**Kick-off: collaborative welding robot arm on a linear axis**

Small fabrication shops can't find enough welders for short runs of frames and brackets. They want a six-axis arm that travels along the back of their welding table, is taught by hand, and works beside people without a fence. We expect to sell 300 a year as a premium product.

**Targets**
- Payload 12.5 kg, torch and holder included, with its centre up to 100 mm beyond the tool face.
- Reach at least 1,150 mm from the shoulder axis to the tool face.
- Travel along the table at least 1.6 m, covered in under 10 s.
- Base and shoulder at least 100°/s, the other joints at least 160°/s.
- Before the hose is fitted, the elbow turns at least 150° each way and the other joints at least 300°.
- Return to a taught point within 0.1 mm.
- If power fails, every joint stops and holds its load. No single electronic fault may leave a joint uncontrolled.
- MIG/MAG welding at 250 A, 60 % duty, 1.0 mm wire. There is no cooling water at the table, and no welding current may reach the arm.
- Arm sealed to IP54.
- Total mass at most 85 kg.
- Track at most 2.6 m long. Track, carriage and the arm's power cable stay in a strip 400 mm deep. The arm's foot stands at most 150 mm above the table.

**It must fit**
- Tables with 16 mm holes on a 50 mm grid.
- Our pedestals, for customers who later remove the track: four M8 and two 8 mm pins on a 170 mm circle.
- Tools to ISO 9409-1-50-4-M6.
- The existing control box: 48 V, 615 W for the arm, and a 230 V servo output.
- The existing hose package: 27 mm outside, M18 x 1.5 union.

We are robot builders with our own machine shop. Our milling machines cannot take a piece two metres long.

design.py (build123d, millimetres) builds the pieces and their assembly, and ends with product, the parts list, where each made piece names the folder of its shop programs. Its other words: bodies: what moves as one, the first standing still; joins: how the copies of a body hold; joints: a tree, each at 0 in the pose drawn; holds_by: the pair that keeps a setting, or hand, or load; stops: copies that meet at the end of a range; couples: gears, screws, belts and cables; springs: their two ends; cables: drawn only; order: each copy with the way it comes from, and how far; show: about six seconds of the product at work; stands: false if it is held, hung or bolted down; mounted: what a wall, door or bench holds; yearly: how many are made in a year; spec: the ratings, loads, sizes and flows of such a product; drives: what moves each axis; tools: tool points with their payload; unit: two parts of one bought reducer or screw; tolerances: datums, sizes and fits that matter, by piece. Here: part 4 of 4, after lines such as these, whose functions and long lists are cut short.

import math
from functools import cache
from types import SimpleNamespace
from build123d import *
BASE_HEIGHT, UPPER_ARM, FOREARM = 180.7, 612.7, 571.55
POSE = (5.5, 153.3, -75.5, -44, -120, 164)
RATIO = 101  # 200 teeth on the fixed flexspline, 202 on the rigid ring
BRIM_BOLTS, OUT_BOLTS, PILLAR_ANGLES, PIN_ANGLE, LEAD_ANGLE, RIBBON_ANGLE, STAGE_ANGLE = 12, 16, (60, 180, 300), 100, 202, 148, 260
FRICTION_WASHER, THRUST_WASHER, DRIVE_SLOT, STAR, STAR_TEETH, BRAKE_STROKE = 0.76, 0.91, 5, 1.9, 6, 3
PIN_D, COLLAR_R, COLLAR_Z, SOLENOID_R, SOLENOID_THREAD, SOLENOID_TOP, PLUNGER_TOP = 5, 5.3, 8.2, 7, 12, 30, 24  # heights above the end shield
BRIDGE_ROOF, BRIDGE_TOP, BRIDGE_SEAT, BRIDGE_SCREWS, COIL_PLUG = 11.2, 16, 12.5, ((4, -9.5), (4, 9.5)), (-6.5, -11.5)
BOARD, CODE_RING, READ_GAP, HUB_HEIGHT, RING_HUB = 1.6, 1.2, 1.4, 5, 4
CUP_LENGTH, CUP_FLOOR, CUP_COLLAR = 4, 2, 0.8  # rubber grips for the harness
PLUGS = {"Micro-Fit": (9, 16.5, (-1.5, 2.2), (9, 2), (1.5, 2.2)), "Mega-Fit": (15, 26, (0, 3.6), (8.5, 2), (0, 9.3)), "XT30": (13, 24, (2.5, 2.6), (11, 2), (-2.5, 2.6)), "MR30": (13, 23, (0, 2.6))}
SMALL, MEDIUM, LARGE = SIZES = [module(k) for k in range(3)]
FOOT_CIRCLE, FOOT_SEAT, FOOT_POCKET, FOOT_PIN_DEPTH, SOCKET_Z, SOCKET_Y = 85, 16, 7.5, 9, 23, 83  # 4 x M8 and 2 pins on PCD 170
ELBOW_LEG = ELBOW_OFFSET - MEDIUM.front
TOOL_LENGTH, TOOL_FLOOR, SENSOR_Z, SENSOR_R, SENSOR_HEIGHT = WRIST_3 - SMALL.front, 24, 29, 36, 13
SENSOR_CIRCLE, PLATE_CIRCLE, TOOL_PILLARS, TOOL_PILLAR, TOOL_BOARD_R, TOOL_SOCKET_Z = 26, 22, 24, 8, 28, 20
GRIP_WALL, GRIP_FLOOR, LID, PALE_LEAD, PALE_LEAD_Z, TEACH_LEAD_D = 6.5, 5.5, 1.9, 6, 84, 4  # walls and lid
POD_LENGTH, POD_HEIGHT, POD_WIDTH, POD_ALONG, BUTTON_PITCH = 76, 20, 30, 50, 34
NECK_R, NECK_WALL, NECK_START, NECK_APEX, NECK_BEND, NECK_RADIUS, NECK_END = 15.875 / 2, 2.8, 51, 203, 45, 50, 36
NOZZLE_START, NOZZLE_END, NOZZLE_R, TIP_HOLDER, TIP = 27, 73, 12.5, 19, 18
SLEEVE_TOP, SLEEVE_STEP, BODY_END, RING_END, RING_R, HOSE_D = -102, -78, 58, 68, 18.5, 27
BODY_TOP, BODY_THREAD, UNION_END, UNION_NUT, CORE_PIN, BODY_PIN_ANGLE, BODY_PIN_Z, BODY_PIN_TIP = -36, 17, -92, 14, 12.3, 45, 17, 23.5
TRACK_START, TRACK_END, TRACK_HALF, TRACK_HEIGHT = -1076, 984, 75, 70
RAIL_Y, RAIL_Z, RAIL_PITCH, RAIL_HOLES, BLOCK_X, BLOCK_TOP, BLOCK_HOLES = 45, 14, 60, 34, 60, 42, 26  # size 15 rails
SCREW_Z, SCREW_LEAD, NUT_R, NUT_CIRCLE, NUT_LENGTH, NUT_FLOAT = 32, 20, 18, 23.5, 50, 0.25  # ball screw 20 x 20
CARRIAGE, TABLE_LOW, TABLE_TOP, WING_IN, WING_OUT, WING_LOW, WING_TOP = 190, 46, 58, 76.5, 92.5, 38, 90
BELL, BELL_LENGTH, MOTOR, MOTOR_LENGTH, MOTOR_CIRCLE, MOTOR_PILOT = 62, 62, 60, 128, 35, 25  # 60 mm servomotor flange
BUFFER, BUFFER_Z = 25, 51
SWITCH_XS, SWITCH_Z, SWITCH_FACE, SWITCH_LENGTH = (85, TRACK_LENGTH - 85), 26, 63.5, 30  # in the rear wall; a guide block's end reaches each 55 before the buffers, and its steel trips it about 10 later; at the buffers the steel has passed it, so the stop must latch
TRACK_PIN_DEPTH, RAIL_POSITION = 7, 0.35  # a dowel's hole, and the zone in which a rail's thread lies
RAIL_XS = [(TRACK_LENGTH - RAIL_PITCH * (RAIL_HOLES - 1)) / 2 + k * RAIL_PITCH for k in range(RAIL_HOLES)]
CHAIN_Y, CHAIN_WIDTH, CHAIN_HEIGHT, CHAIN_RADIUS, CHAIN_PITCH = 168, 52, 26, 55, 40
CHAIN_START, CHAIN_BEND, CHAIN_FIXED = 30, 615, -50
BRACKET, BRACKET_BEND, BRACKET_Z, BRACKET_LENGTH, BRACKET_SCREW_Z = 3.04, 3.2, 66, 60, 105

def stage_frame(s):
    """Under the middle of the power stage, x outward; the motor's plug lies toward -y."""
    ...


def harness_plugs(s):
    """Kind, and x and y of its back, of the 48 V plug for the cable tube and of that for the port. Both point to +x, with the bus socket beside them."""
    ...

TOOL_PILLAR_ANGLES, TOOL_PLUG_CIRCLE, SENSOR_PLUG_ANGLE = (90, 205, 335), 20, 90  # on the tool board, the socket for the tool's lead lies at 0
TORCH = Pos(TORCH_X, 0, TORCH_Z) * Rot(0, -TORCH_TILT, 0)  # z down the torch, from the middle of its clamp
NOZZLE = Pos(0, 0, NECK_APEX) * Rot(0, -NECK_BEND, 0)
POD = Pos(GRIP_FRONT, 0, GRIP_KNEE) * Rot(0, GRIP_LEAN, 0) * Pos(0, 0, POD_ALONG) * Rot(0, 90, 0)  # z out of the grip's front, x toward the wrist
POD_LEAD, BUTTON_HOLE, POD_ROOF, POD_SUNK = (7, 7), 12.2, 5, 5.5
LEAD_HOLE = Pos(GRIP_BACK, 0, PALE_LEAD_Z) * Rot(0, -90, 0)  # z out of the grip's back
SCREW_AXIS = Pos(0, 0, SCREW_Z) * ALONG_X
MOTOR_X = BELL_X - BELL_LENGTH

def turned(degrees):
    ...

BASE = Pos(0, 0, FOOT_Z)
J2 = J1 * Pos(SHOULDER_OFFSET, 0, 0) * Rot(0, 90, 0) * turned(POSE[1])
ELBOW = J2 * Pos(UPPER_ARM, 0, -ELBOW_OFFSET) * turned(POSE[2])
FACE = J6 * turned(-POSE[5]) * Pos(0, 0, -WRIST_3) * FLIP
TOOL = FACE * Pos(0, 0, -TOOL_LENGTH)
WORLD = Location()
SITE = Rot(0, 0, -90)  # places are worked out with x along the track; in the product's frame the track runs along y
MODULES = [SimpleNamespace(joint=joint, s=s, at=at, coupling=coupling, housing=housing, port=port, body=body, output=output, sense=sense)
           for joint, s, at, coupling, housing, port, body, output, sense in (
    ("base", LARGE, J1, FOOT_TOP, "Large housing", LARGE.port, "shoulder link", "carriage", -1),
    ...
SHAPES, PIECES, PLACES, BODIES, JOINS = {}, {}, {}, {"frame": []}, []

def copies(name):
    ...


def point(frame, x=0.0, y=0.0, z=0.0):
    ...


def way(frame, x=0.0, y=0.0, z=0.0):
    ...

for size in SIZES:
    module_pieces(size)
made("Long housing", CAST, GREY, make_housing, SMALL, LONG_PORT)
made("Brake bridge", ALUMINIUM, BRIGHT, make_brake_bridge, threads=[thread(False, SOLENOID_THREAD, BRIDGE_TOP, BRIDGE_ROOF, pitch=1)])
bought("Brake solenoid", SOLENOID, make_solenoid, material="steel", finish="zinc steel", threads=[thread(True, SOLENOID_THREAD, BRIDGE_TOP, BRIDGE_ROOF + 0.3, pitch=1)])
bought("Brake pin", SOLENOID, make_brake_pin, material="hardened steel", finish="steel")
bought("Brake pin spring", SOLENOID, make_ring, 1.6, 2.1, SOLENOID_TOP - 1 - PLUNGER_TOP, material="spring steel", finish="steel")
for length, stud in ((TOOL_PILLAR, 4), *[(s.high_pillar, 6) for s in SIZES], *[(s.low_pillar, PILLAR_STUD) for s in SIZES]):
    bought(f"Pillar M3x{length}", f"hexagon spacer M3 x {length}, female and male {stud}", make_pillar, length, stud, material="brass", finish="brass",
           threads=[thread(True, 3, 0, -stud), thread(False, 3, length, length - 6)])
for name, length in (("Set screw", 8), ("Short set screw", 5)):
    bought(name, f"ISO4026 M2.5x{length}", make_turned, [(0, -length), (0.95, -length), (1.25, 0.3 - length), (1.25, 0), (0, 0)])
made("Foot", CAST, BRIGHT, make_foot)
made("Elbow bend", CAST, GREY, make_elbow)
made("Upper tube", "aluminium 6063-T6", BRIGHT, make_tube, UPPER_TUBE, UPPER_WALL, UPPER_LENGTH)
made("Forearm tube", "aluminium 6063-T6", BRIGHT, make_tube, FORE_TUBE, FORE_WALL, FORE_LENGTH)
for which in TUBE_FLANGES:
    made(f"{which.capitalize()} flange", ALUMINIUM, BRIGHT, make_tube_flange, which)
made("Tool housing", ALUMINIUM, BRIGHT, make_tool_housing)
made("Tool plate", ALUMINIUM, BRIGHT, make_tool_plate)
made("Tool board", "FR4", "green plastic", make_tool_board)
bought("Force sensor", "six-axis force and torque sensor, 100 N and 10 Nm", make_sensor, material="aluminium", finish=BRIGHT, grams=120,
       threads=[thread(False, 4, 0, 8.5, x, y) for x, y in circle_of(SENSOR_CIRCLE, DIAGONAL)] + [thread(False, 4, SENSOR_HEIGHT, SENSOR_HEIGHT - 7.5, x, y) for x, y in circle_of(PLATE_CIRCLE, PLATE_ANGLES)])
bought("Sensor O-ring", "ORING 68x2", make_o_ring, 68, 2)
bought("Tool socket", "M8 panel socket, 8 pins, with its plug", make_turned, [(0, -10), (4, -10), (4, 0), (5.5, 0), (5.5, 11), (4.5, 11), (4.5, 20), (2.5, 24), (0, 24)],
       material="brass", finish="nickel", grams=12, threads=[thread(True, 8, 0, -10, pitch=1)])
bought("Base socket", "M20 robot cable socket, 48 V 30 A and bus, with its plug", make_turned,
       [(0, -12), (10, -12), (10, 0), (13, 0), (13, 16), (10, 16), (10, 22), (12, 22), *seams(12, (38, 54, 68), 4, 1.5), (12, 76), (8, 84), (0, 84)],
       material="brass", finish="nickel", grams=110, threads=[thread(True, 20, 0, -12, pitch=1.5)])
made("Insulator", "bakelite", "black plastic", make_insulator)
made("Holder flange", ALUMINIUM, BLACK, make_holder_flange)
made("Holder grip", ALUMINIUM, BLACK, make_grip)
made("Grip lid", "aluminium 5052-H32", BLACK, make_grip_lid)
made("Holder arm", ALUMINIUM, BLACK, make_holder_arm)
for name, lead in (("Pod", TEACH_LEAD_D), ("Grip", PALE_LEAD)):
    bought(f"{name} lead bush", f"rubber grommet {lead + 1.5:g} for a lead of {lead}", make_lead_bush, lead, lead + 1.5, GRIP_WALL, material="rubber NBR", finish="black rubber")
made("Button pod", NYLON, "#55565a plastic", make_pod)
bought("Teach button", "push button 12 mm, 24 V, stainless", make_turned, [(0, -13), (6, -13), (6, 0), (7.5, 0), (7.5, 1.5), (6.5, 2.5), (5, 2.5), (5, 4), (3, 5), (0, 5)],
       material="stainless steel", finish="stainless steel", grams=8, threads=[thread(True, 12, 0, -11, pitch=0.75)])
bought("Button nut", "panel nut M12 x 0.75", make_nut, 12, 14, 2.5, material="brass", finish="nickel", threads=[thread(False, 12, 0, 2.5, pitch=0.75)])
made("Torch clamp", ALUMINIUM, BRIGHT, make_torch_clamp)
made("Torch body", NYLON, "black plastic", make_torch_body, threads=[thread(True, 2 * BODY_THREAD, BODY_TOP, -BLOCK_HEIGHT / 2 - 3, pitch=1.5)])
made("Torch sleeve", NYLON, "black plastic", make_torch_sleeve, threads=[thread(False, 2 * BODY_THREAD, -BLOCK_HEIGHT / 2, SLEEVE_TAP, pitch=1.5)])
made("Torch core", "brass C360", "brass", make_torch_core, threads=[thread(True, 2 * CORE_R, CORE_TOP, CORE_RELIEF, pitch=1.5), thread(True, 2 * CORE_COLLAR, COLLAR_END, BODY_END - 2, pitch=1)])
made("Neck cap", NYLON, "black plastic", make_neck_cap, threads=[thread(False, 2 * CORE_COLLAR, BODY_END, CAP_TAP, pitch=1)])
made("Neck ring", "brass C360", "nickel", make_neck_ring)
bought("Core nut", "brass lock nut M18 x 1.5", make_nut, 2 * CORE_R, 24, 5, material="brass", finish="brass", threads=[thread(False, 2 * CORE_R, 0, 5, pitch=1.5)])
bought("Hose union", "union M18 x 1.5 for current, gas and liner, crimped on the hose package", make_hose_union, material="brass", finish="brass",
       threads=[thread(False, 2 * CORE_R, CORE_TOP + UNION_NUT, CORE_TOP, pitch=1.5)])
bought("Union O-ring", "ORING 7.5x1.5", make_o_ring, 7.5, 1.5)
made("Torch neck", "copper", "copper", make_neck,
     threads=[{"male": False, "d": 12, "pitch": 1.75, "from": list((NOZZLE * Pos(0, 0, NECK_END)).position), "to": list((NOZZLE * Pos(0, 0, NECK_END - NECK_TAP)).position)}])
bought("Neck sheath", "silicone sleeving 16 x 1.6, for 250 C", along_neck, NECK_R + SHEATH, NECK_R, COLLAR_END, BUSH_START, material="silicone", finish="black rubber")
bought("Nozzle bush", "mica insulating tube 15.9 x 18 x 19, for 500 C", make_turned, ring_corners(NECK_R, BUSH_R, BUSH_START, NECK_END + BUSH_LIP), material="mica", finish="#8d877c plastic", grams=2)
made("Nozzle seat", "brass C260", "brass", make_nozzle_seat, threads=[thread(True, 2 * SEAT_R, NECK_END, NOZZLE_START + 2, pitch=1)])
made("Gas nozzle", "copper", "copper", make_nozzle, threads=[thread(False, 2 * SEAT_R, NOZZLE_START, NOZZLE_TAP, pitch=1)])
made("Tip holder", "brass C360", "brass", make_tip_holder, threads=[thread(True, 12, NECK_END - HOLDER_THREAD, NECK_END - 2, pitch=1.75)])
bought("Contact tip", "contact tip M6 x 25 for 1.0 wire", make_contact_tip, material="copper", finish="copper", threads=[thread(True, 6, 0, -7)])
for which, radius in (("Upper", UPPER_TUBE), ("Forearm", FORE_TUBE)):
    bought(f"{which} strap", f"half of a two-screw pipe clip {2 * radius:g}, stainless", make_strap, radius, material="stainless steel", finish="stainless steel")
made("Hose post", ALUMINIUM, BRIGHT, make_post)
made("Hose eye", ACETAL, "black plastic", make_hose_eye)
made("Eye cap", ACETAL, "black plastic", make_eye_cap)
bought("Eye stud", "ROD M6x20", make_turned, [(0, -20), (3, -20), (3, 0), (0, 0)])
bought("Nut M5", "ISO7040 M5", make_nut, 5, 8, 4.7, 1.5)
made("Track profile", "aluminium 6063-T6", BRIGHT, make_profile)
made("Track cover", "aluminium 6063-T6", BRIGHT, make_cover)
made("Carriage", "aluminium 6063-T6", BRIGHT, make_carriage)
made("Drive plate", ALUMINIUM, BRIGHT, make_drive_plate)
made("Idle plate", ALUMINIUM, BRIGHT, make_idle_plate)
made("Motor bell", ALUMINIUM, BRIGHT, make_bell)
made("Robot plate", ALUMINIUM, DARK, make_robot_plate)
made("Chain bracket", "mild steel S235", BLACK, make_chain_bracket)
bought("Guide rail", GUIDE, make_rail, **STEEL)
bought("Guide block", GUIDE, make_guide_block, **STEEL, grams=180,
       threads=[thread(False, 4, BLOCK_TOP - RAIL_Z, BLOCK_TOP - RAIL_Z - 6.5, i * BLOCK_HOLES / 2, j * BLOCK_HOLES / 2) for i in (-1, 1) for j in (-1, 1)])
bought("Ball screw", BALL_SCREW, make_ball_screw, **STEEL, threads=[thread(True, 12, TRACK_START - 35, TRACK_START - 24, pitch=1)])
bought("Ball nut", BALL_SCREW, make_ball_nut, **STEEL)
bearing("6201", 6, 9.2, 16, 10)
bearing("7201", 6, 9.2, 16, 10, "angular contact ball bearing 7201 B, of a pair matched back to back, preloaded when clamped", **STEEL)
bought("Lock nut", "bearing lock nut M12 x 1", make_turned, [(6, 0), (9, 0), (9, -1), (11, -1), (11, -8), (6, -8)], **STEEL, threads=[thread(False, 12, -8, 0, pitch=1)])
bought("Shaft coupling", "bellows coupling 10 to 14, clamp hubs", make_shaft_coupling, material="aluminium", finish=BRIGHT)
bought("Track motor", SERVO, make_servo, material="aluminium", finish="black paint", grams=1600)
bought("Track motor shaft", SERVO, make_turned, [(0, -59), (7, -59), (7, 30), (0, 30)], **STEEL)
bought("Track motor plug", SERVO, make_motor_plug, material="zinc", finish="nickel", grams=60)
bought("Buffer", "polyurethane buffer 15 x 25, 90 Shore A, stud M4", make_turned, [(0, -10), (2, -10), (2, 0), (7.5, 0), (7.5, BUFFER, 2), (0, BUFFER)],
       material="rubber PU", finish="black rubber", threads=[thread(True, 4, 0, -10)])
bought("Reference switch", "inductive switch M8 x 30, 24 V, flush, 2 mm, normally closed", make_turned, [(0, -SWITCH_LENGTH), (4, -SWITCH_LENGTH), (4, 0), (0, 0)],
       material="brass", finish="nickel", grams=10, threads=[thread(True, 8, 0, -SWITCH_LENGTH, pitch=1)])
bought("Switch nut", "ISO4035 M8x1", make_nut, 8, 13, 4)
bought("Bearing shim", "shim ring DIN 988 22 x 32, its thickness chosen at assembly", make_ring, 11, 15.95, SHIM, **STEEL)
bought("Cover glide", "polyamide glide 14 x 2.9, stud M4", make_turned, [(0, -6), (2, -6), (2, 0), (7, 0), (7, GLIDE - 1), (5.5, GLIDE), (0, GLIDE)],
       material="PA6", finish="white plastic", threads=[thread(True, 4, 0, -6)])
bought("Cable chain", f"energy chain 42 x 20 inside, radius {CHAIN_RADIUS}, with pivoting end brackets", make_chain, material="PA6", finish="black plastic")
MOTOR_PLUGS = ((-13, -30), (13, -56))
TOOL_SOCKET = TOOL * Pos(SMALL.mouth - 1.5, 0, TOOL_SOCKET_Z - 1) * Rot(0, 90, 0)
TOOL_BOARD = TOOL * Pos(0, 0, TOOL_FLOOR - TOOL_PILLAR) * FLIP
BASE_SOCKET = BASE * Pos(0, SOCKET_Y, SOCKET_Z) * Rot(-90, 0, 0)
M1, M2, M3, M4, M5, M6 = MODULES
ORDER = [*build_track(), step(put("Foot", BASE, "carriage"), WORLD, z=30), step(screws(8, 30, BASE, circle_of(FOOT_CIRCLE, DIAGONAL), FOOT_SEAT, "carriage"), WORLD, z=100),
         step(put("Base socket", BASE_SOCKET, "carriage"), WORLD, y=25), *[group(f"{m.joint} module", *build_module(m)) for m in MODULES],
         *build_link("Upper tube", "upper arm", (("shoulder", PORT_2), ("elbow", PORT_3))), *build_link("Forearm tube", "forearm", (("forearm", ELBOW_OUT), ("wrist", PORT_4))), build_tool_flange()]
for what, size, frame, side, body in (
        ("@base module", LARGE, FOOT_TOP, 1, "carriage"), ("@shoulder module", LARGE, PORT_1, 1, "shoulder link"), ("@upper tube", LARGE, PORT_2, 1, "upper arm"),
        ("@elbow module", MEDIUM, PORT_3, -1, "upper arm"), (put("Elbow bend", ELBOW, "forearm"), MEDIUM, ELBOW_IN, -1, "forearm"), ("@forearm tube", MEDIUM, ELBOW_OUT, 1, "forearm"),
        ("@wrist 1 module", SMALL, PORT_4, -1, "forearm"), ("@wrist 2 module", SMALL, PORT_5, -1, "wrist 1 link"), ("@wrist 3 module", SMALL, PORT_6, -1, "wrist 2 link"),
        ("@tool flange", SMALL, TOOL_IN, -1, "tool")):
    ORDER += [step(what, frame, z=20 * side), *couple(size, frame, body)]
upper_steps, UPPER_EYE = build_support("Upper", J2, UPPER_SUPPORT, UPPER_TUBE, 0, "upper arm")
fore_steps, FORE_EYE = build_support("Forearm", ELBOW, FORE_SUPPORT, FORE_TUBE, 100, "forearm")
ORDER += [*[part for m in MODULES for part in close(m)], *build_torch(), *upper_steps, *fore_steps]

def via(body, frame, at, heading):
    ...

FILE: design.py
def backward(run):
    return [[body, at, [-v for v in heading]] for body, at, heading in run[::-1]]


UP, DOWN, OUTWARD = (0, 0, 1), (0, 0, -1), (1, 0, 0)
PLUGGED = 4  # so far a wire runs on into its socket; the plug round it belongs to the cable


def from_plug(plug, wire):
    """Where the red wire (-1), the bus pair (0) or the black wire (1) ends in its socket, and where it leaves the plug: (x, y, height above the board)."""
    kind, x, y = plug
    mouth, back, *wires = PLUGS[kind]
    across, height = wires[wire + 1]
    return [(u, y + across, height) for u in (x - back + mouth - PLUGGED, x - 1)]


def side_by_side(d, wire):
    """y of a wire in the row of three: the bus pair lies on the side of its socket."""
    return (-1, 1, 0)[wire + 1] * (d + 0.2)


def through_tube(m, wire):
    """From its plug through the drive board's grip, down the cable tube, and out through the grip in the output flange. It twists only between the two grips, where it is laid 3 slack."""
    s, y, top = m.s, side_by_side(m.s.tube_wire, wire), m.s.z_drive + BOARD
    return [*[via(m.body, m.at, (u, v, top + w), OUTWARD) for u, v, w in from_plug(harness_plugs(s)[0], wire)],
            via(m.body, m.at, (0, y, top + CUP_FLOOR - CUP_LENGTH), DOWN), via(m.body, m.at, (0, y, s.z_tube_end - 12), DOWN),
            via(m.output, m.out, (0, y, s.z_floor + 8), DOWN), via(m.output, m.out, (0, y, s.z_floor - 2), DOWN)]


def through_port(m, wire, turn=1):
    """From the drive board down past the motor and into the port; turn -1 changes the wires' sides on the way."""
    s, run = m.s, [(u, v, m.s.z_drive + BOARD + w) for u, v, w in from_plug(harness_plugs(m.s)[1], wire)]
    (_, y, level), row, wide = run[1], side_by_side(s.wire_d, wire), s.shield_r + s.wire_d + 0.5
    return [via(m.body, m.at, at, heading) for at, heading in (
        *[(at, OUTWARD) for at in run], ((s.board_flat + 3 * s.wire_d, (y + row) / 2, level - 3 * s.wire_d), DOWN), ((wide, row, s.z_shield + 1), DOWN), ((wide + 11, turn * row, 0), OUTWARD))]


def harness(wire):
    """Seven sections from board to board: (wire diameter, points)."""
    side = lambda s: side_by_side(s.wire_d, wire)
    socket = [via("carriage", BASE, (side(LARGE), SOCKET_Y - 12, SOCKET_Z), (0, -1, 0)), via("carriage", BASE, (side(LARGE), 35, SOCKET_Z + 3), (0, -4, 1))]
    elbow = [via("forearm", ELBOW, (ELBOW_LEG, side(SMALL), 0), OUTWARD), via("forearm", ELBOW, (FOREARM - 100, side(SMALL), 0), OUTWARD)]
    tool = [via("tool", TOOL_BOARD, (u, v, BOARD + w), OUTWARD) for u, v, w in from_plug(harness_plugs(SMALL)[0], wire)]
    return [(LARGE.wire_d, socket + backward(through_tube(M1, wire))), (LARGE.wire_d, through_port(M1, wire) + backward(through_tube(M2, wire))),
            (MEDIUM.wire_d, through_port(M2, wire) + backward(through_port(M3, wire, -1))), (SMALL.wire_d, through_tube(M3, wire) + elbow + backward(through_port(M4, wire))),
            (SMALL.wire_d, through_tube(M4, wire) + backward(through_port(M5, wire, -1))), (SMALL.wire_d, through_tube(M5, wire) + backward(through_port(M6, wire, -1))),
            (SMALL.wire_d, through_tube(M6, wire) + backward(tool))]


def ribbon_circle(s):
    return s.board - 6


def ribbon_loop(m):
    """From the encoder board's socket outward, round the drive board's edge, and in to the socket on its top."""
    s, low, high = m.s, m.s.z_encoder + BOARD + 1.5, m.s.z_drive + BOARD + 1.5
    return [via(m.body, m.at * turned(RIBBON_ANGLE), (r, 0, z), heading)
            for r, z, heading in ((ribbon_circle(s) + 3, low, OUTWARD), (s.board + 4, (low + high) / 2 + 2, UP), (ribbon_circle(s) + 3, high, (-1, 0, 0)))]


def motor_lead(m):
    """Through the end shield, round both boards' edges, and in to its plug on top of the drive board."""
    s, wide, (mouth, back, *wires) = m.s, m.s.board + m.s.lead_d + 1, PLUGS[m.s.motor_plug]
    level = s.z_drive + BOARD + (wires[0][1] + wires[-1][1]) / 2
    rise = [via(m.body, m.at * turned(LEAD_ANGLE), (r, 0, z), UP) for r, z in ((s.lead_circle, s.z_rear - 1), (s.lead_circle, s.z_shield + 1), (wide, s.z_encoder + 1), (wide, s.z_drive - 3))]
    return [*rise, *[via(m.body, m.at * stage_frame(s), (0, -s.motor_pins - far, level), (0, 1, 0)) for far in (back, mouth - PLUGGED)]]


def coil_lead(m):
    """From the solenoid to its socket on the encoder board."""
    across = (*COIL_PLUG, 0)
    return [via(m.body, m.pin_at, (*[v * 0.5 for v in COIL_PLUG], SOLENOID_TOP - 1.5), across), via(m.body, m.pin_at, (*COIL_PLUG, m.s.low_pillar + BOARD + 2), DOWN)]


def tool_lead(start, angle):
    """Round the tool board's edge to the socket at that angle, on the side that faces the coupling."""
    frame = TOOL_BOARD * turned(angle)
    return [*start, via("tool", frame, (TOOL_BOARD_R + 1.7, 0, 0.5), UP), via("tool", frame, (TOOL_PLUG_CIRCLE + 3, 0, BOARD + 1.5), (-1, 0, 0))]


def cable(d, finish, run):
    return {"d": d, "finish": finish, "through": run}


def smooth(run):
    """(body, frame, point) in a row; each heads from the one before it to the one after it."""
    spots = [(SITE * frame * Pos(*at)).position for _, frame, at in run]
    return [[body, list(spots[k]), list((spots[min(k + 1, len(run) - 1)] - spots[max(k - 1, 0)]).normalized())] for k, (body, _, _) in enumerate(run)]


# The hose package goes on to the wire feeder and the pale lead to the control box, each with slack for the whole travel; here they end on the table
HOSE = [*smooth([("frame", WORLD, (-500, 410, 14)), ("frame", WORLD, (-385, 318, 30)), ("carriage", WORLD, (-280, 228, 150)), ("upper arm", J2, (0, 152, 10)), ("upper arm", J2, (125, 154, 8)),
                 ("upper arm", J2, (245, 146, 10)), ("upper arm", UPPER_EYE, (0, 0, 0))])[:-1],
        via("upper arm", UPPER_EYE, (0, 0, -16), UP), via("upper arm", UPPER_EYE, (0, 0, 16), UP),
        *smooth([("upper arm", UPPER_EYE, (0, 0, 16)), ("upper arm", J2, (425, 118, 55)), ("upper arm", J2, (482, 56, 112)), ("upper arm", J2, (535, -40, 125)), ("forearm", ELBOW, (150, -40, 240)),
                 ("forearm", ELBOW, (255, 22, 180)), ("forearm", ELBOW, (305, 80, 105)), ("forearm", FORE_EYE, (0, 0, -16))])[1:-1],
        via("forearm", FORE_EYE, (0, 0, -16), UP), via("forearm", FORE_EYE, (0, 0, 16), UP),
        *smooth([("forearm", FORE_EYE, (0, 0, 16)), ("forearm", ELBOW, (290, 72, -88)), ("forearm", ELBOW, (305, -7, -125)), ("forearm", ELBOW, (355, -55, -148)), ("forearm", ELBOW, (425, -73, -155)),
                 ("forearm", ELBOW, (501, -65, -155)), ("forearm", ELBOW, (577, -37, -155)), ("wrist 1 link", ELBOW, (641, 5, -150)), ("tool", FACE, (48, -204, 63)), ("tool", FACE, (98, -154, 58)),
                 ("tool", FACE, (129, -91, 64)), ("tool", FACE, (142, -35, 93)), ("tool", FACE * TORCH, (0, 0, SLEEVE_TOP))])[1:-1],
        via("tool", FACE * TORCH, (0, 0, SLEEVE_TOP), UP), via("tool", FACE * TORCH, (0, 0, UNION_END), UP)]
LINER = [via("tool", FACE * TORCH, (0, 0, UNION_END), UP), via("tool", FACE * TORCH, (0, 0, NECK_APEX - 21), UP), via("tool", FACE * TORCH * NOZZLE, (0, 0, 21), UP),
         via("tool", FACE * TORCH * NOZZLE, (0, 0, NECK_END + TIP_HOLDER - 7), UP)]
WIRE = [via("tool", FACE * TORCH * NOZZLE, (0, 0, z), UP) for z in (NECK_END + TIP_HOLDER - 7, NOZZLE_END + 4)]
TEACH_LEAD = [via("tool", TOOL_SOCKET, (0, 0, 24), UP), via("tool", FACE, (80, 0, -14), UP), via("tool", FACE, (50, 5, 62), (-1, 0, 3)),
              via("tool", FACE * POD, (POD_LENGTH / 2 + 3, *POD_LEAD), (-1, 0, 0)), via("tool", FACE * POD, (BUTTON_PITCH / 2 + 3, *POD_LEAD), (-1, 0, 0))]
SENSE_LEAD = [via("tool", FACE * POD, (0, 0, 6), DOWN), via("tool", FACE * POD, (0, 0, -GRIP_WALL), DOWN), via("tool", FACE * LEAD_HOLE, (0, 0, -GRIP_WALL), UP), via("tool", FACE * LEAD_HOLE, (0, 0, 3), UP),
              *smooth([("tool", FACE * LEAD_HOLE, (0, 0, 3)), ("tool", WORLD, (-4, -974, 583)), ("tool", WORLD, (18, -975, 514)), ("tool", WORLD, (82, -991, 375)), ("frame", WORLD, (144, -1009, 248)),
                       ("frame", WORLD, (221, -1006, 173)), ("frame", WORLD, (335, -977, 104)), ("frame", WORLD, (445, -965, 14)), ("frame", WORLD, (520, -961, 3))])[1:]]
ROBOT_CABLE = [via("carriage", BASE_SOCKET, (0, 0, 84), UP), via("carriage", WORLD, (-40, 215, 135), (-2, 0, -1)), via("carriage", WORLD, (-55, CHAIN_Y + 10, 100), (1, -2, -1)),
               via("carriage", WORLD, (CHAIN_START - 25, CHAIN_Y, BRACKET_Z + BRACKET + CHAIN_HEIGHT / 2 + 1), OUTWARD), via("carriage", WORLD, (CHAIN_START + 10, CHAIN_Y, BRACKET_Z + BRACKET + CHAIN_HEIGHT / 2), OUTWARD)]
MOTOR_CABLES = [[via("frame", WORLD, (MOTOR_X + z - 56, y, SCREW_Z + MOTOR / 2 + 24), (-1, 0, 0)), via("frame", WORLD, (MOTOR_X - 250, y + 10, 30), (-3, 0.5, -2)),
                 via("frame", WORLD, (MOTOR_X - 340, y + 60, 4), (-1, 1, 0))] for y, z in MOTOR_PLUGS]
SWITCH_CABLES = [[via("frame", WORLD, (TRACK_START + x, SWITCH_FACE + SWITCH_LENGTH, SWITCH_Z), (0, 1, 0)), via("frame", WORLD, (TRACK_START + x - 60, y, 2), (-1, 0, 0)),
                  via("frame", WORLD, (MOTOR_X - 40, y, 2), (-1, 0, 0)), via("frame", WORLD, (MOTOR_X - 340, y + 10, 2), (-1, 0.3, 0))] for x, y in zip(SWITCH_XS, (116, 124))]

# Supply rails. The control box stands apart with their fuses and the absorber for braking energy. Its dual-channel stop circuit brakes all
# seven axes under power, then cuts both supplies, and the brakes close at a standstill; only a power failure drops the pins at speed.
#   48 V, 13 A mean and 30 A for a second: control box (slow fuse 20 A) -> cable in the chain -> base socket -> red and black wires from drive
#   board to drive board -> tool board. The controller shares the power out: any one joint may have its peak at full speed, not all at once.
#     to base and shoulder: 30 A at most, 2.5 mm2, Mega-Fit plugs (23 A continuous); each of their boards passes it on through a slow 20 A fuse;
#     to the elbow: 22 A at most, 1.5 mm2, XT30 plug at the elbow (15 A continuous, 30 A peak);
#     to wrists and tool: 12 A at most, 0.75 mm2, Micro-Fit plugs (8.5 A continuous), behind a slow 8 A fuse on the elbow's board; 1 A fuse on the tool board.
#   12 V and 3.3 V: made on each drive board, for its gate drivers, controller and bus transceiver.
#   5 V and 3.3 V: made on each encoder board, for both readers, the second processor and its two current amplifiers.
#   230 V, 2.6 A: servo amplifier in the control box -> track motor, earthed through its plug, which also takes the 24 V of the amplifier's
#   brake output; the encoder and the two 24 V end switches have their own cables.
# Each joint motor: three-phase bridge on its drive board (26, 19 or 6 A at peak) -> shunts in phases U and W -> keyed plug (Mega-Fit with two
# contacts a phase, MR30, Micro-Fit) -> motor lead. Each processor has a shunt and an amplifier of its own in both phases.
# Each brake solenoid: 48 V -> ribbon -> coil lead -> two switches in series, one for each processor.
# Motor encoder: ribbon -> controller. Output encoder: second processor, which checks position, speed and phase currents against the controller's,
# signs the messages on the white bus pair with it, and can cut the gate drivers' supply and drop the pin by itself.
# Every harness section, of fine-stranded wire for torsion, is crimped and tested beforehand. Its contacts pass the cable tube and are then latched
# into their keyed plugs, and the slit grips are closed round it. All sockets lie on top of the boards.
# Force sensor and teach buttons: tool board. Welding current, wire and gas: hose package -> union -> torch core -> neck -> contact tip.
# The bus pair, a coil's two wires and each motor's three phases are drawn as one cable each
# The torch is gas-cooled, for 250 A at 60 % duty; it has no water jacket
CABLES = [
    *[cable(d, finish, run) for wire, finish in ((-1, "red plastic"), (0, "white plastic"), (1, "black plastic")) for d, run in harness(wire)],
    *[cable(m.s.lead_d, "orange plastic", motor_lead(m)) for m in MODULES],
    *[cable(1, "grey plastic", ribbon_loop(m)) for m in MODULES],
    *[cable(1, "blue plastic", coil_lead(m)) for m in MODULES],
    cable(1.5, "grey plastic", tool_lead([via("tool", TOOL, (0, 0, SENSOR_Z), DOWN), *[via("tool", TOOL * turned(-SENSOR_PLUG_ANGLE), (r, 0, TOOL_FLOOR - below), OUTWARD) for r, below in ((8, 3), (24, 4))]],
                                         SENSOR_PLUG_ANGLE)),
    cable(1, "grey plastic", tool_lead([via("tool", TOOL_SOCKET, (0, 0, -10), DOWN)], 0)),
    cable(HOSE_D, "black rubber", HOSE), cable(3.5, "steel", LINER), cable(1, "copper", WIRE), cable(TEACH_LEAD_D, "black rubber", TEACH_LEAD),
    cable(PALE_LEAD, "#e4e0e2 plastic", SENSE_LEAD), cable(10, "black rubber", ROBOT_CABLE),
    cable(8, "black rubber", MOTOR_CABLES[0]), cable(6, "#55507a plastic", MOTOR_CABLES[1]), *[cable(3, "black rubber", run) for run in SWITCH_CABLES]]

TRAVEL = [TRACK_START + BUFFER + CARRIAGE / 2, TRACK_END - BUFFER - CARRIAGE / 2]  # from buffer to buffer; the end switches trip 45 to 55 short of each
ELBOW_RANGE = [-168 - POSE[2], 168 - POSE[2]]  # the module and the controller allow 360 each way, but beyond this wrist 1 meets the shoulder

if __name__ == "__main__":
    assembly = Compound(children=[
        *copies("Small housing"),  # Small housing
        *copies("Small cap"),  # Small cap
        *copies("Small gasket"),  # Small gasket
        *copies("Small half clamp"),  # Small half clamp
        *copies("Small band"),  # Small band
        *copies("Small slide ring"),  # Small slide ring
        *copies("Small output flange"),  # Small output flange
        *copies("Small cable tube"),  # Small cable tube
        *copies("Small motor shaft"),  # Small motor shaft
        *copies("Small end shield"),  # Small end shield
        *copies("Small brake hub"),  # Small brake hub
        *copies("Small friction washer"),  # Small friction washer
        *copies("Small thrust washer"),  # Small thrust washer
        *copies("Small brake star"),  # Small brake star
        *copies("Small encoder nut"),  # Small encoder nut
        *copies("Small motor ring hub"),  # Small motor ring hub
        *copies("Small encoder hub"),  # Small encoder hub
        *copies("Small encoder board"),  # Small encoder board
        *copies("Small drive board"),  # Small drive board
        *copies("Small rigid ring"),  # Small rigid ring
        *copies("Small inner race"),  # Small inner race
        *copies("Small outer race"),  # Small outer race
        *copies("Small flexspline"),  # Small flexspline
        *copies("Small wave generator"),  # Small wave generator
        *copies("Small gear O-ring"),  # Small gear O-ring
        *copies("Small stator"),  # Small stator
        *copies("Small rotor"),  # Small rotor
        *copies("Bearing 6803 inner"),  # Bearing 6803 inner
        *copies("Bearing 6803 outer"),  # Bearing 6803 outer
        *copies("Small index pin"),  # Small index pin
        *copies("Small steady bush"),  # Small steady bush
        *copies("Small shaft seal"),  # Small shaft seal
        *copies("Small tube seal"),  # Small tube seal
        *copies("Small grommet"),  # Small grommet
        *copies("Small lead bush"),  # Small lead bush
        *copies("Small tube grip"),  # Small tube grip
        *copies("Small board grip"),  # Small board grip
        *copies("Small preload spring"),  # Small preload spring
        *copies("Small brake spring"),  # Small brake spring
        *copies("Small motor code ring"),  # Small motor code ring
        *copies("Small output code ring"),  # Small output code ring
        *copies("Medium housing"),  # Medium housing
        *copies("Medium cap"),  # Medium cap
        *copies("Medium gasket"),  # Medium gasket
        *copies("Medium half clamp"),  # Medium half clamp
        *copies("Medium band"),  # Medium band

        *copies("Medium slide ring"),  # Medium slide ring
        *copies("Medium output flange"),  # Medium output flange
        *copies("Medium cable tube"),  # Medium cable tube
        *copies("Medium motor shaft"),  # Medium motor shaft
        *copies("Medium end shield"),  # Medium end shield
        *copies("Medium brake hub"),  # Medium brake hub
        *copies("Medium friction washer"),  # Medium friction washer
        *copies("Medium thrust washer"),  # Medium thrust washer
        *copies("Medium brake star"),  # Medium brake star
        *copies("Medium encoder nut"),  # Medium encoder nut
        *copies("Medium motor ring hub"),  # Medium motor ring hub
        *copies("Medium encoder hub"),  # Medium encoder hub
        *copies("Medium encoder board"),  # Medium encoder board
        *copies("Medium drive board"),  # Medium drive board
        *copies("Medium heat bridge"),  # Medium heat bridge
        *copies("Medium thermal pad"),  # Medium thermal pad
        *copies("Medium rigid ring"),  # Medium rigid ring
        *copies("Medium inner race"),  # Medium inner race
        *copies("Medium outer race"),  # Medium outer race
        *copies("Medium flexspline"),  # Medium flexspline
        *copies("Medium wave generator"),  # Medium wave generator
        *copies("Medium gear O-ring"),  # Medium gear O-ring
        *copies("Medium stator"),  # Medium stator
        *copies("Medium rotor"),  # Medium rotor
        *copies("Bearing 6804 inner"),  # Bearing 6804 inner
        *copies("Bearing 6804 outer"),  # Bearing 6804 outer
        *copies("Medium index pin"),  # Medium index pin
        *copies("Medium steady bush"),  # Medium steady bush
        *copies("Medium shaft seal"),  # Medium shaft seal
        *copies("Medium tube seal"),  # Medium tube seal
        *copies("Medium grommet"),  # Medium grommet
        *copies("Medium lead bush"),  # Medium lead bush
        *copies("Medium tube grip"),  # Medium tube grip
        *copies("Medium board grip"),  # Medium board grip
        *copies("Medium preload spring"),  # Medium preload spring
        *copies("Medium brake spring"),  # Medium brake spring
        *copies("Medium motor code ring"),  # Medium motor code ring
        *copies("Medium output code ring"),  # Medium output code ring
        *copies("Large housing"),  # Large housing
        *copies("Large cap"),  # Large cap
        *copies("Large gasket"),  # Large gasket
        *copies("Large half clamp"),  # Large half clamp
        *copies("Large band"),  # Large band
        *copies("Large slide ring"),  # Large slide ring
        *copies("Large output flange"),  # Large output flange
        *copies("Large cable tube"),  # Large cable tube
        *copies("Large motor shaft"),  # Large motor shaft
        *copies("Large end shield"),  # Large end shield
        *copies("Large brake hub"),  # Large brake hub
        *copies("Large friction washer"),  # Large friction washer
        *copies("Large thrust washer"),  # Large thrust washer
        *copies("Large brake star"),  # Large brake star
        *copies("Large encoder nut"),  # Large encoder nut
        *copies("Large motor ring hub"),  # Large motor ring hub
        *copies("Large encoder hub"),  # Large encoder hub
        *copies("Large encoder board"),  # Large encoder board
        *copies("Large drive board"),  # Large drive board
        *copies("Large heat bridge"),  # Large heat bridge
        *copies("Large thermal pad"),  # Large thermal pad
        *copies("Large rigid ring"),  # Large rigid ring
        *copies("Large inner race"),  # Large inner race
        *copies("Large outer race"),  # Large outer race
        *copies("Large flexspline"),  # Large flexspline
        *copies("Large wave generator"),  # Large wave generator
        *copies("Large gear O-ring"),  # Large gear O-ring
        *copies("Large stator"),  # Large stator
        *copies("Large rotor"),  # Large rotor
        *copies("Bearing 6805 inner"),  # Bearing 6805 inner
        *copies("Bearing 6805 outer"),  # Bearing 6805 outer
        *copies("Large index pin"),  # Large index pin
        *copies("Large steady bush"),  # Large steady bush
        *copies("Large shaft seal"),  # Large shaft seal
        *copies("Large tube seal"),  # Large tube seal
        *copies("Large grommet"),  # Large grommet
        *copies("Large lead bush"),  # Large lead bush
        *copies("Large tube grip"),  # Large tube grip
        *copies("Large board grip"),  # Large board grip
        *copies("Large preload spring"),  # Large preload spring
        *copies("Large brake spring"),  # Large brake spring
        *copies("Large motor code ring"),  # Large motor code ring
        *copies("Large output code ring"),  # Large output code ring
        *copies("Long housing"),  # Long housing
        *copies("Brake bridge"),  # Brake bridge
        *copies("Brake solenoid"),  # Brake solenoid
        *copies("Brake pin"),  # Brake pin
        *copies("Brake pin spring"),  # Brake pin spring
        *copies("Pillar M3x8"),  # Pillar M3x8
        *copies("Pillar M3x12"),  # Pillar M3x12
        *copies("Pillar M3x11"),  # Pillar M3x11
        *copies("Pillar M3x20"),  # Pillar M3x20
        *copies("Pillar M3x22"),  # Pillar M3x22
        *copies("Set screw"),  # Set screw
        *copies("Short set screw"),  # Short set screw
        *copies("Foot"),  # Foot
        *copies("Elbow bend"),  # Elbow bend
        *copies("Upper tube"),  # Upper tube
        *copies("Forearm tube"),  # Forearm tube
        *copies("Shoulder flange"),  # Shoulder flange
        *copies("Elbow flange"),  # Elbow flange
        *copies("Forearm flange"),  # Forearm flange
        *copies("Wrist flange"),  # Wrist flange
        *copies("Tool housing"),  # Tool housing
        *copies("Tool plate"),  # Tool plate
        *copies("Tool board"),  # Tool board
        *copies("Force sensor"),  # Force sensor
        *copies("Sensor O-ring"),  # Sensor O-ring
        *copies("Tool socket"),  # Tool socket
        *copies("Base socket"),  # Base socket
        *copies("Insulator"),  # Insulator
        *copies("Holder flange"),  # Holder flange
        *copies("Holder grip"),  # Holder grip
        *copies("Grip lid"),  # Grip lid
        *copies("Holder arm"),  # Holder arm
        *copies("Pod lead bush"),  # Pod lead bush
        *copies("Grip lead bush"),  # Grip lead bush
        *copies("Button pod"),  # Button pod
        *copies("Teach button"),  # Teach button
        *copies("Button nut"),  # Button nut
        *copies("Torch clamp"),  # Torch clamp
        *copies("Torch body"),  # Torch body
        *copies("Torch sleeve"),  # Torch sleeve
        *copies("Torch core"),  # Torch core
        *copies("Neck cap"),  # Neck cap
        *copies("Neck ring"),  # Neck ring
        *copies("Core nut"),  # Core nut
        *copies("Hose union"),  # Hose union
        *copies("Union O-ring"),  # Union O-ring
        *copies("Torch neck"),  # Torch neck
        *copies("Neck sheath"),  # Neck sheath
        *copies("Nozzle bush"),  # Nozzle bush
        *copies("Nozzle seat"),  # Nozzle seat
        *copies("Gas nozzle"),  # Gas nozzle
        *copies("Tip holder"),  # Tip holder
        *copies("Contact tip"),  # Contact tip
        *copies("Upper strap"),  # Upper strap
        *copies("Forearm strap"),  # Forearm strap
        *copies("Hose post"),  # Hose post
        *copies("Hose eye"),  # Hose eye
        *copies("Eye cap"),  # Eye cap
        *copies("Eye stud"),  # Eye stud
        *copies("Nut M5"),  # Nut M5
        *copies("Track profile"),  # Track profile
        *copies("Track cover"),  # Track cover
        *copies("Carriage"),  # Carriage
        *copies("Drive plate"),  # Drive plate
        *copies("Idle plate"),  # Idle plate
        *copies("Motor bell"),  # Motor bell
        *copies("Robot plate"),  # Robot plate
        *copies("Chain bracket"),  # Chain bracket
        *copies("Guide rail"),  # Guide rail
        *copies("Guide block"),  # Guide block
        *copies("Ball screw"),  # Ball screw
        *copies("Ball nut"),  # Ball nut
        *copies("Bearing 6201 inner"),  # Bearing 6201 inner
        *copies("Bearing 6201 outer"),  # Bearing 6201 outer
        *copies("Bearing 7201 inner"),  # Bearing 7201 inner
        *copies("Bearing 7201 outer"),  # Bearing 7201 outer
        *copies("Lock nut"),  # Lock nut
        *copies("Shaft coupling"),  # Shaft coupling
        *copies("Track motor"),  # Track motor
        *copies("Track motor shaft"),  # Track motor shaft
        *copies("Track motor plug"),  # Track motor plug
        *copies("Buffer"),  # Buffer
        *copies("Reference switch"),  # Reference switch
        *copies("Switch nut"),  # Switch nut
        *copies("Bearing shim"),  # Bearing shim
        *copies("Cover glide"),  # Cover glide
        *copies("Cable chain"),  # Cable chain
        *copies("Screw M4x20"),  # Screw M4x20
        *copies("Screw M4x16"),  # Screw M4x16
        *copies("Screw M5x20"),  # Screw M5x20
        *copies("Dowel 4x12"),  # Dowel 4x12
        *copies("Screw M4x80"),  # Screw M4x80
        *copies("Screw M8x35"),  # Screw M8x35
        *copies("Dowel 8x20"),  # Dowel 8x20
        *copies("Screw M6x16"),  # Screw M6x16
        *copies("Screw M5x14"),  # Screw M5x14
        *copies("Screw M8x30"),  # Screw M8x30
        *copies("Screw M4x12"),  # Screw M4x12
        *copies("Screw M3x16"),  # Screw M3x16
        *copies("Screw M5x30"),  # Screw M5x30
        *copies("Screw M4x10"),  # Screw M4x10
        *copies("Screw M3x6"),  # Screw M3x6
        *copies("Screw M3x12"),  # Screw M3x12
        *copies("Screw M3x8"),  # Screw M3x8
        *copies("Screw M3x20"),  # Screw M3x20
        *copies("Screw M2.5x8"),  # Screw M2.5x8
        *copies("Dowel 3x6"),  # Dowel 3x6
        *copies("Dowel 4x8"),  # Dowel 4x8
        *copies("Screw M5x25"),  # Screw M5x25
        *copies("Button screw M3x10"),  # Button screw M3x10
        *copies("Dowel 6x14"),  # Dowel 6x14
        *copies("Screw M6x20"),  # Screw M6x20
        *copies("Dowel 5x30"),  # Dowel 5x30
        *copies("Button screw M3x8"),  # Button screw M3x8
        *copies("Screw M5x16"),  # Screw M5x16
        *copies("Dowel 3x12"),  # Dowel 3x12
        *copies("Screw M5x35"),  # Screw M5x35
        *copies("Screw M4x30"),  # Screw M4x30
        *copies("Screw M3x25"),  # Screw M3x25
    ])

product = {
    "name": "Collaborative welding robot arm on a linear axis",
    "yearly": 300,
    "pieces": PIECES,
    "bodies": BODIES,
    "joins": JOINS,  # threads that have no lock nut get medium threadlocker, all but those of the torch's wear parts
    "joints": [
        {"name": "track", "type": "slide", "on": "frame", "moves": "carriage", "at": point(SCREW_AXIS), "axis": way(SCREW_AXIS, z=1), "range": TRAVEL},
        *[{"name": m.joint, "type": "hinge", "on": on, "moves": moves, "at": point(m.coupling), "axis": way(m.at, z=1), "range": ELBOW_RANGE if m is M3 else [-360, 360]}
          for m in MODULES for on, moves in [(m.body, m.output)[::m.sense]]],
        {"name": "ball screw", "type": "hinge", "on": "frame", "moves": "ball screw", "at": point(SCREW_AXIS, z=MOTOR_X), "axis": way(SCREW_AXIS, z=1)},
        *[{"name": f"{m.joint} rotor", "type": "hinge", "on": m.body, "moves": f"{m.joint} rotor", "at": point(m.at), "axis": way(m.at, z=1)} for m in MODULES],
        *[{"name": f"{m.joint} brake", "type": "slide", "on": m.body, "moves": f"{m.joint} brake pin", "at": point(m.pin_at), "axis": way(m.at, z=-1), "range": [0, BRAKE_STROKE],
           "holds_by": [m.solenoid, m.pin]} for m in MODULES]],
    "stops": [{"joint": "track", "at": TRAVEL[0], "between": ["Carriage-1", "Buffer-1"]}, {"joint": "track", "at": TRAVEL[1], "between": ["Carriage-1", "Buffer-3"]},
              *[{"joint": f"{m.joint} brake", "at": at, "between": [m.pin, m.solenoid]} for m in MODULES for at in (0, BRAKE_STROKE)]],
    "couples": [{"follows": "ball screw", "drive": "track", "ratio": -360 / SCREW_LEAD, "between": ["Ball screw-1", "Ball nut-1"], "unit": True},
                *[{"follows": f"{m.joint} rotor", "drive": m.joint, "ratio": m.sense * RATIO, "between": [m.cam, m.ring if m.sense > 0 else m.flexspline], "unit": True} for m in MODULES]],
    "springs": [{"copy": m.pin_spring, "from": [f"{m.joint} brake pin", point(m.pin_at, z=PLUNGER_TOP)], "to": [m.body, point(m.pin_at, z=SOLENOID_TOP - 1)]} for m in MODULES],
    # The track runs the screw at 645 rpm, 80 % of its whirling speed. The controller holds the joints to 330, 150 and 56 Nm, and the servo amplifier holds the track to 138 N while it travels; the peaks are what the drives themselves give.
    "drives": [{"joint": "track", "by": ["Track motor-1", "Track motor shaft-1"], "rated": 360, "peak": 1050, "speed": 215, "brake": True},
               *[{"joint": m.joint, "by": [m.stator, m.rotor], "rated": m.s.rated, "peak": m.s.peak, "speed": m.s.speed, "brake": True} for m in MODULES]],
    "tools": [{"on": "Tool plate-1", "at": point(FACE), "payload_kg": 12.5}],
    # One jig with hardened bushes places all the rails' threads, so that the rails' holes meet them over the whole length.
    "tolerances": {"Track profile": {"features": [{"at": [x, side * RAIL_Y, RAIL_Z / 2], "position": RAIL_POSITION} for x in RAIL_XS for side in (-1, 1)]}},
    "cables": CABLES,
    "order": ORDER,
    "show": [{"move": {"base": 12, "shoulder": -14, "elbow": 2, "wrist 1": 42, "wrist 2": 14, "track": -460}, "seconds": 1.5},
             {"move": {"track": 0, "wrist 3": 15, "wrist 2": 20}, "seconds": 1.3, "steady": True},
             {"move": {"track": 480, "wrist 3": -15, "wrist 2": 14}, "seconds": 1.3, "steady": True},
             {"move": {"base": -20, "shoulder": 8, "elbow": -8, "wrist 1": 15, "wrist 2": 0, "wrist 3": 0, "track": 200}, "seconds": 1.2},
             {"move": {"base": 0, "shoulder": 0, "elbow": 0, "wrist 1": 0, "track": 0}, "seconds": 1}],
    "stands": False,
    "mounted": ["Track profile-1"],
    # IP54 is the arm's rating; the track's side slots are open, and its blocks and nut have their own seals.
    "spec": {"grams": 33300 + 38000 + 3000, "volts": 48, "watts": 615, "ip": 54, "mates": [["Foot-1", "PCD 170"], ["Tool plate-1", "PCD 50"]],
             "flows": [{"of": "argon", "bar": 0.1, "in": point(FACE * TORCH, 2.4, 0, UNION_END + 2), "out": point(FACE * TORCH * NOZZLE, 5, 0, NOZZLE_END - 2), "bore": 2}]},
}
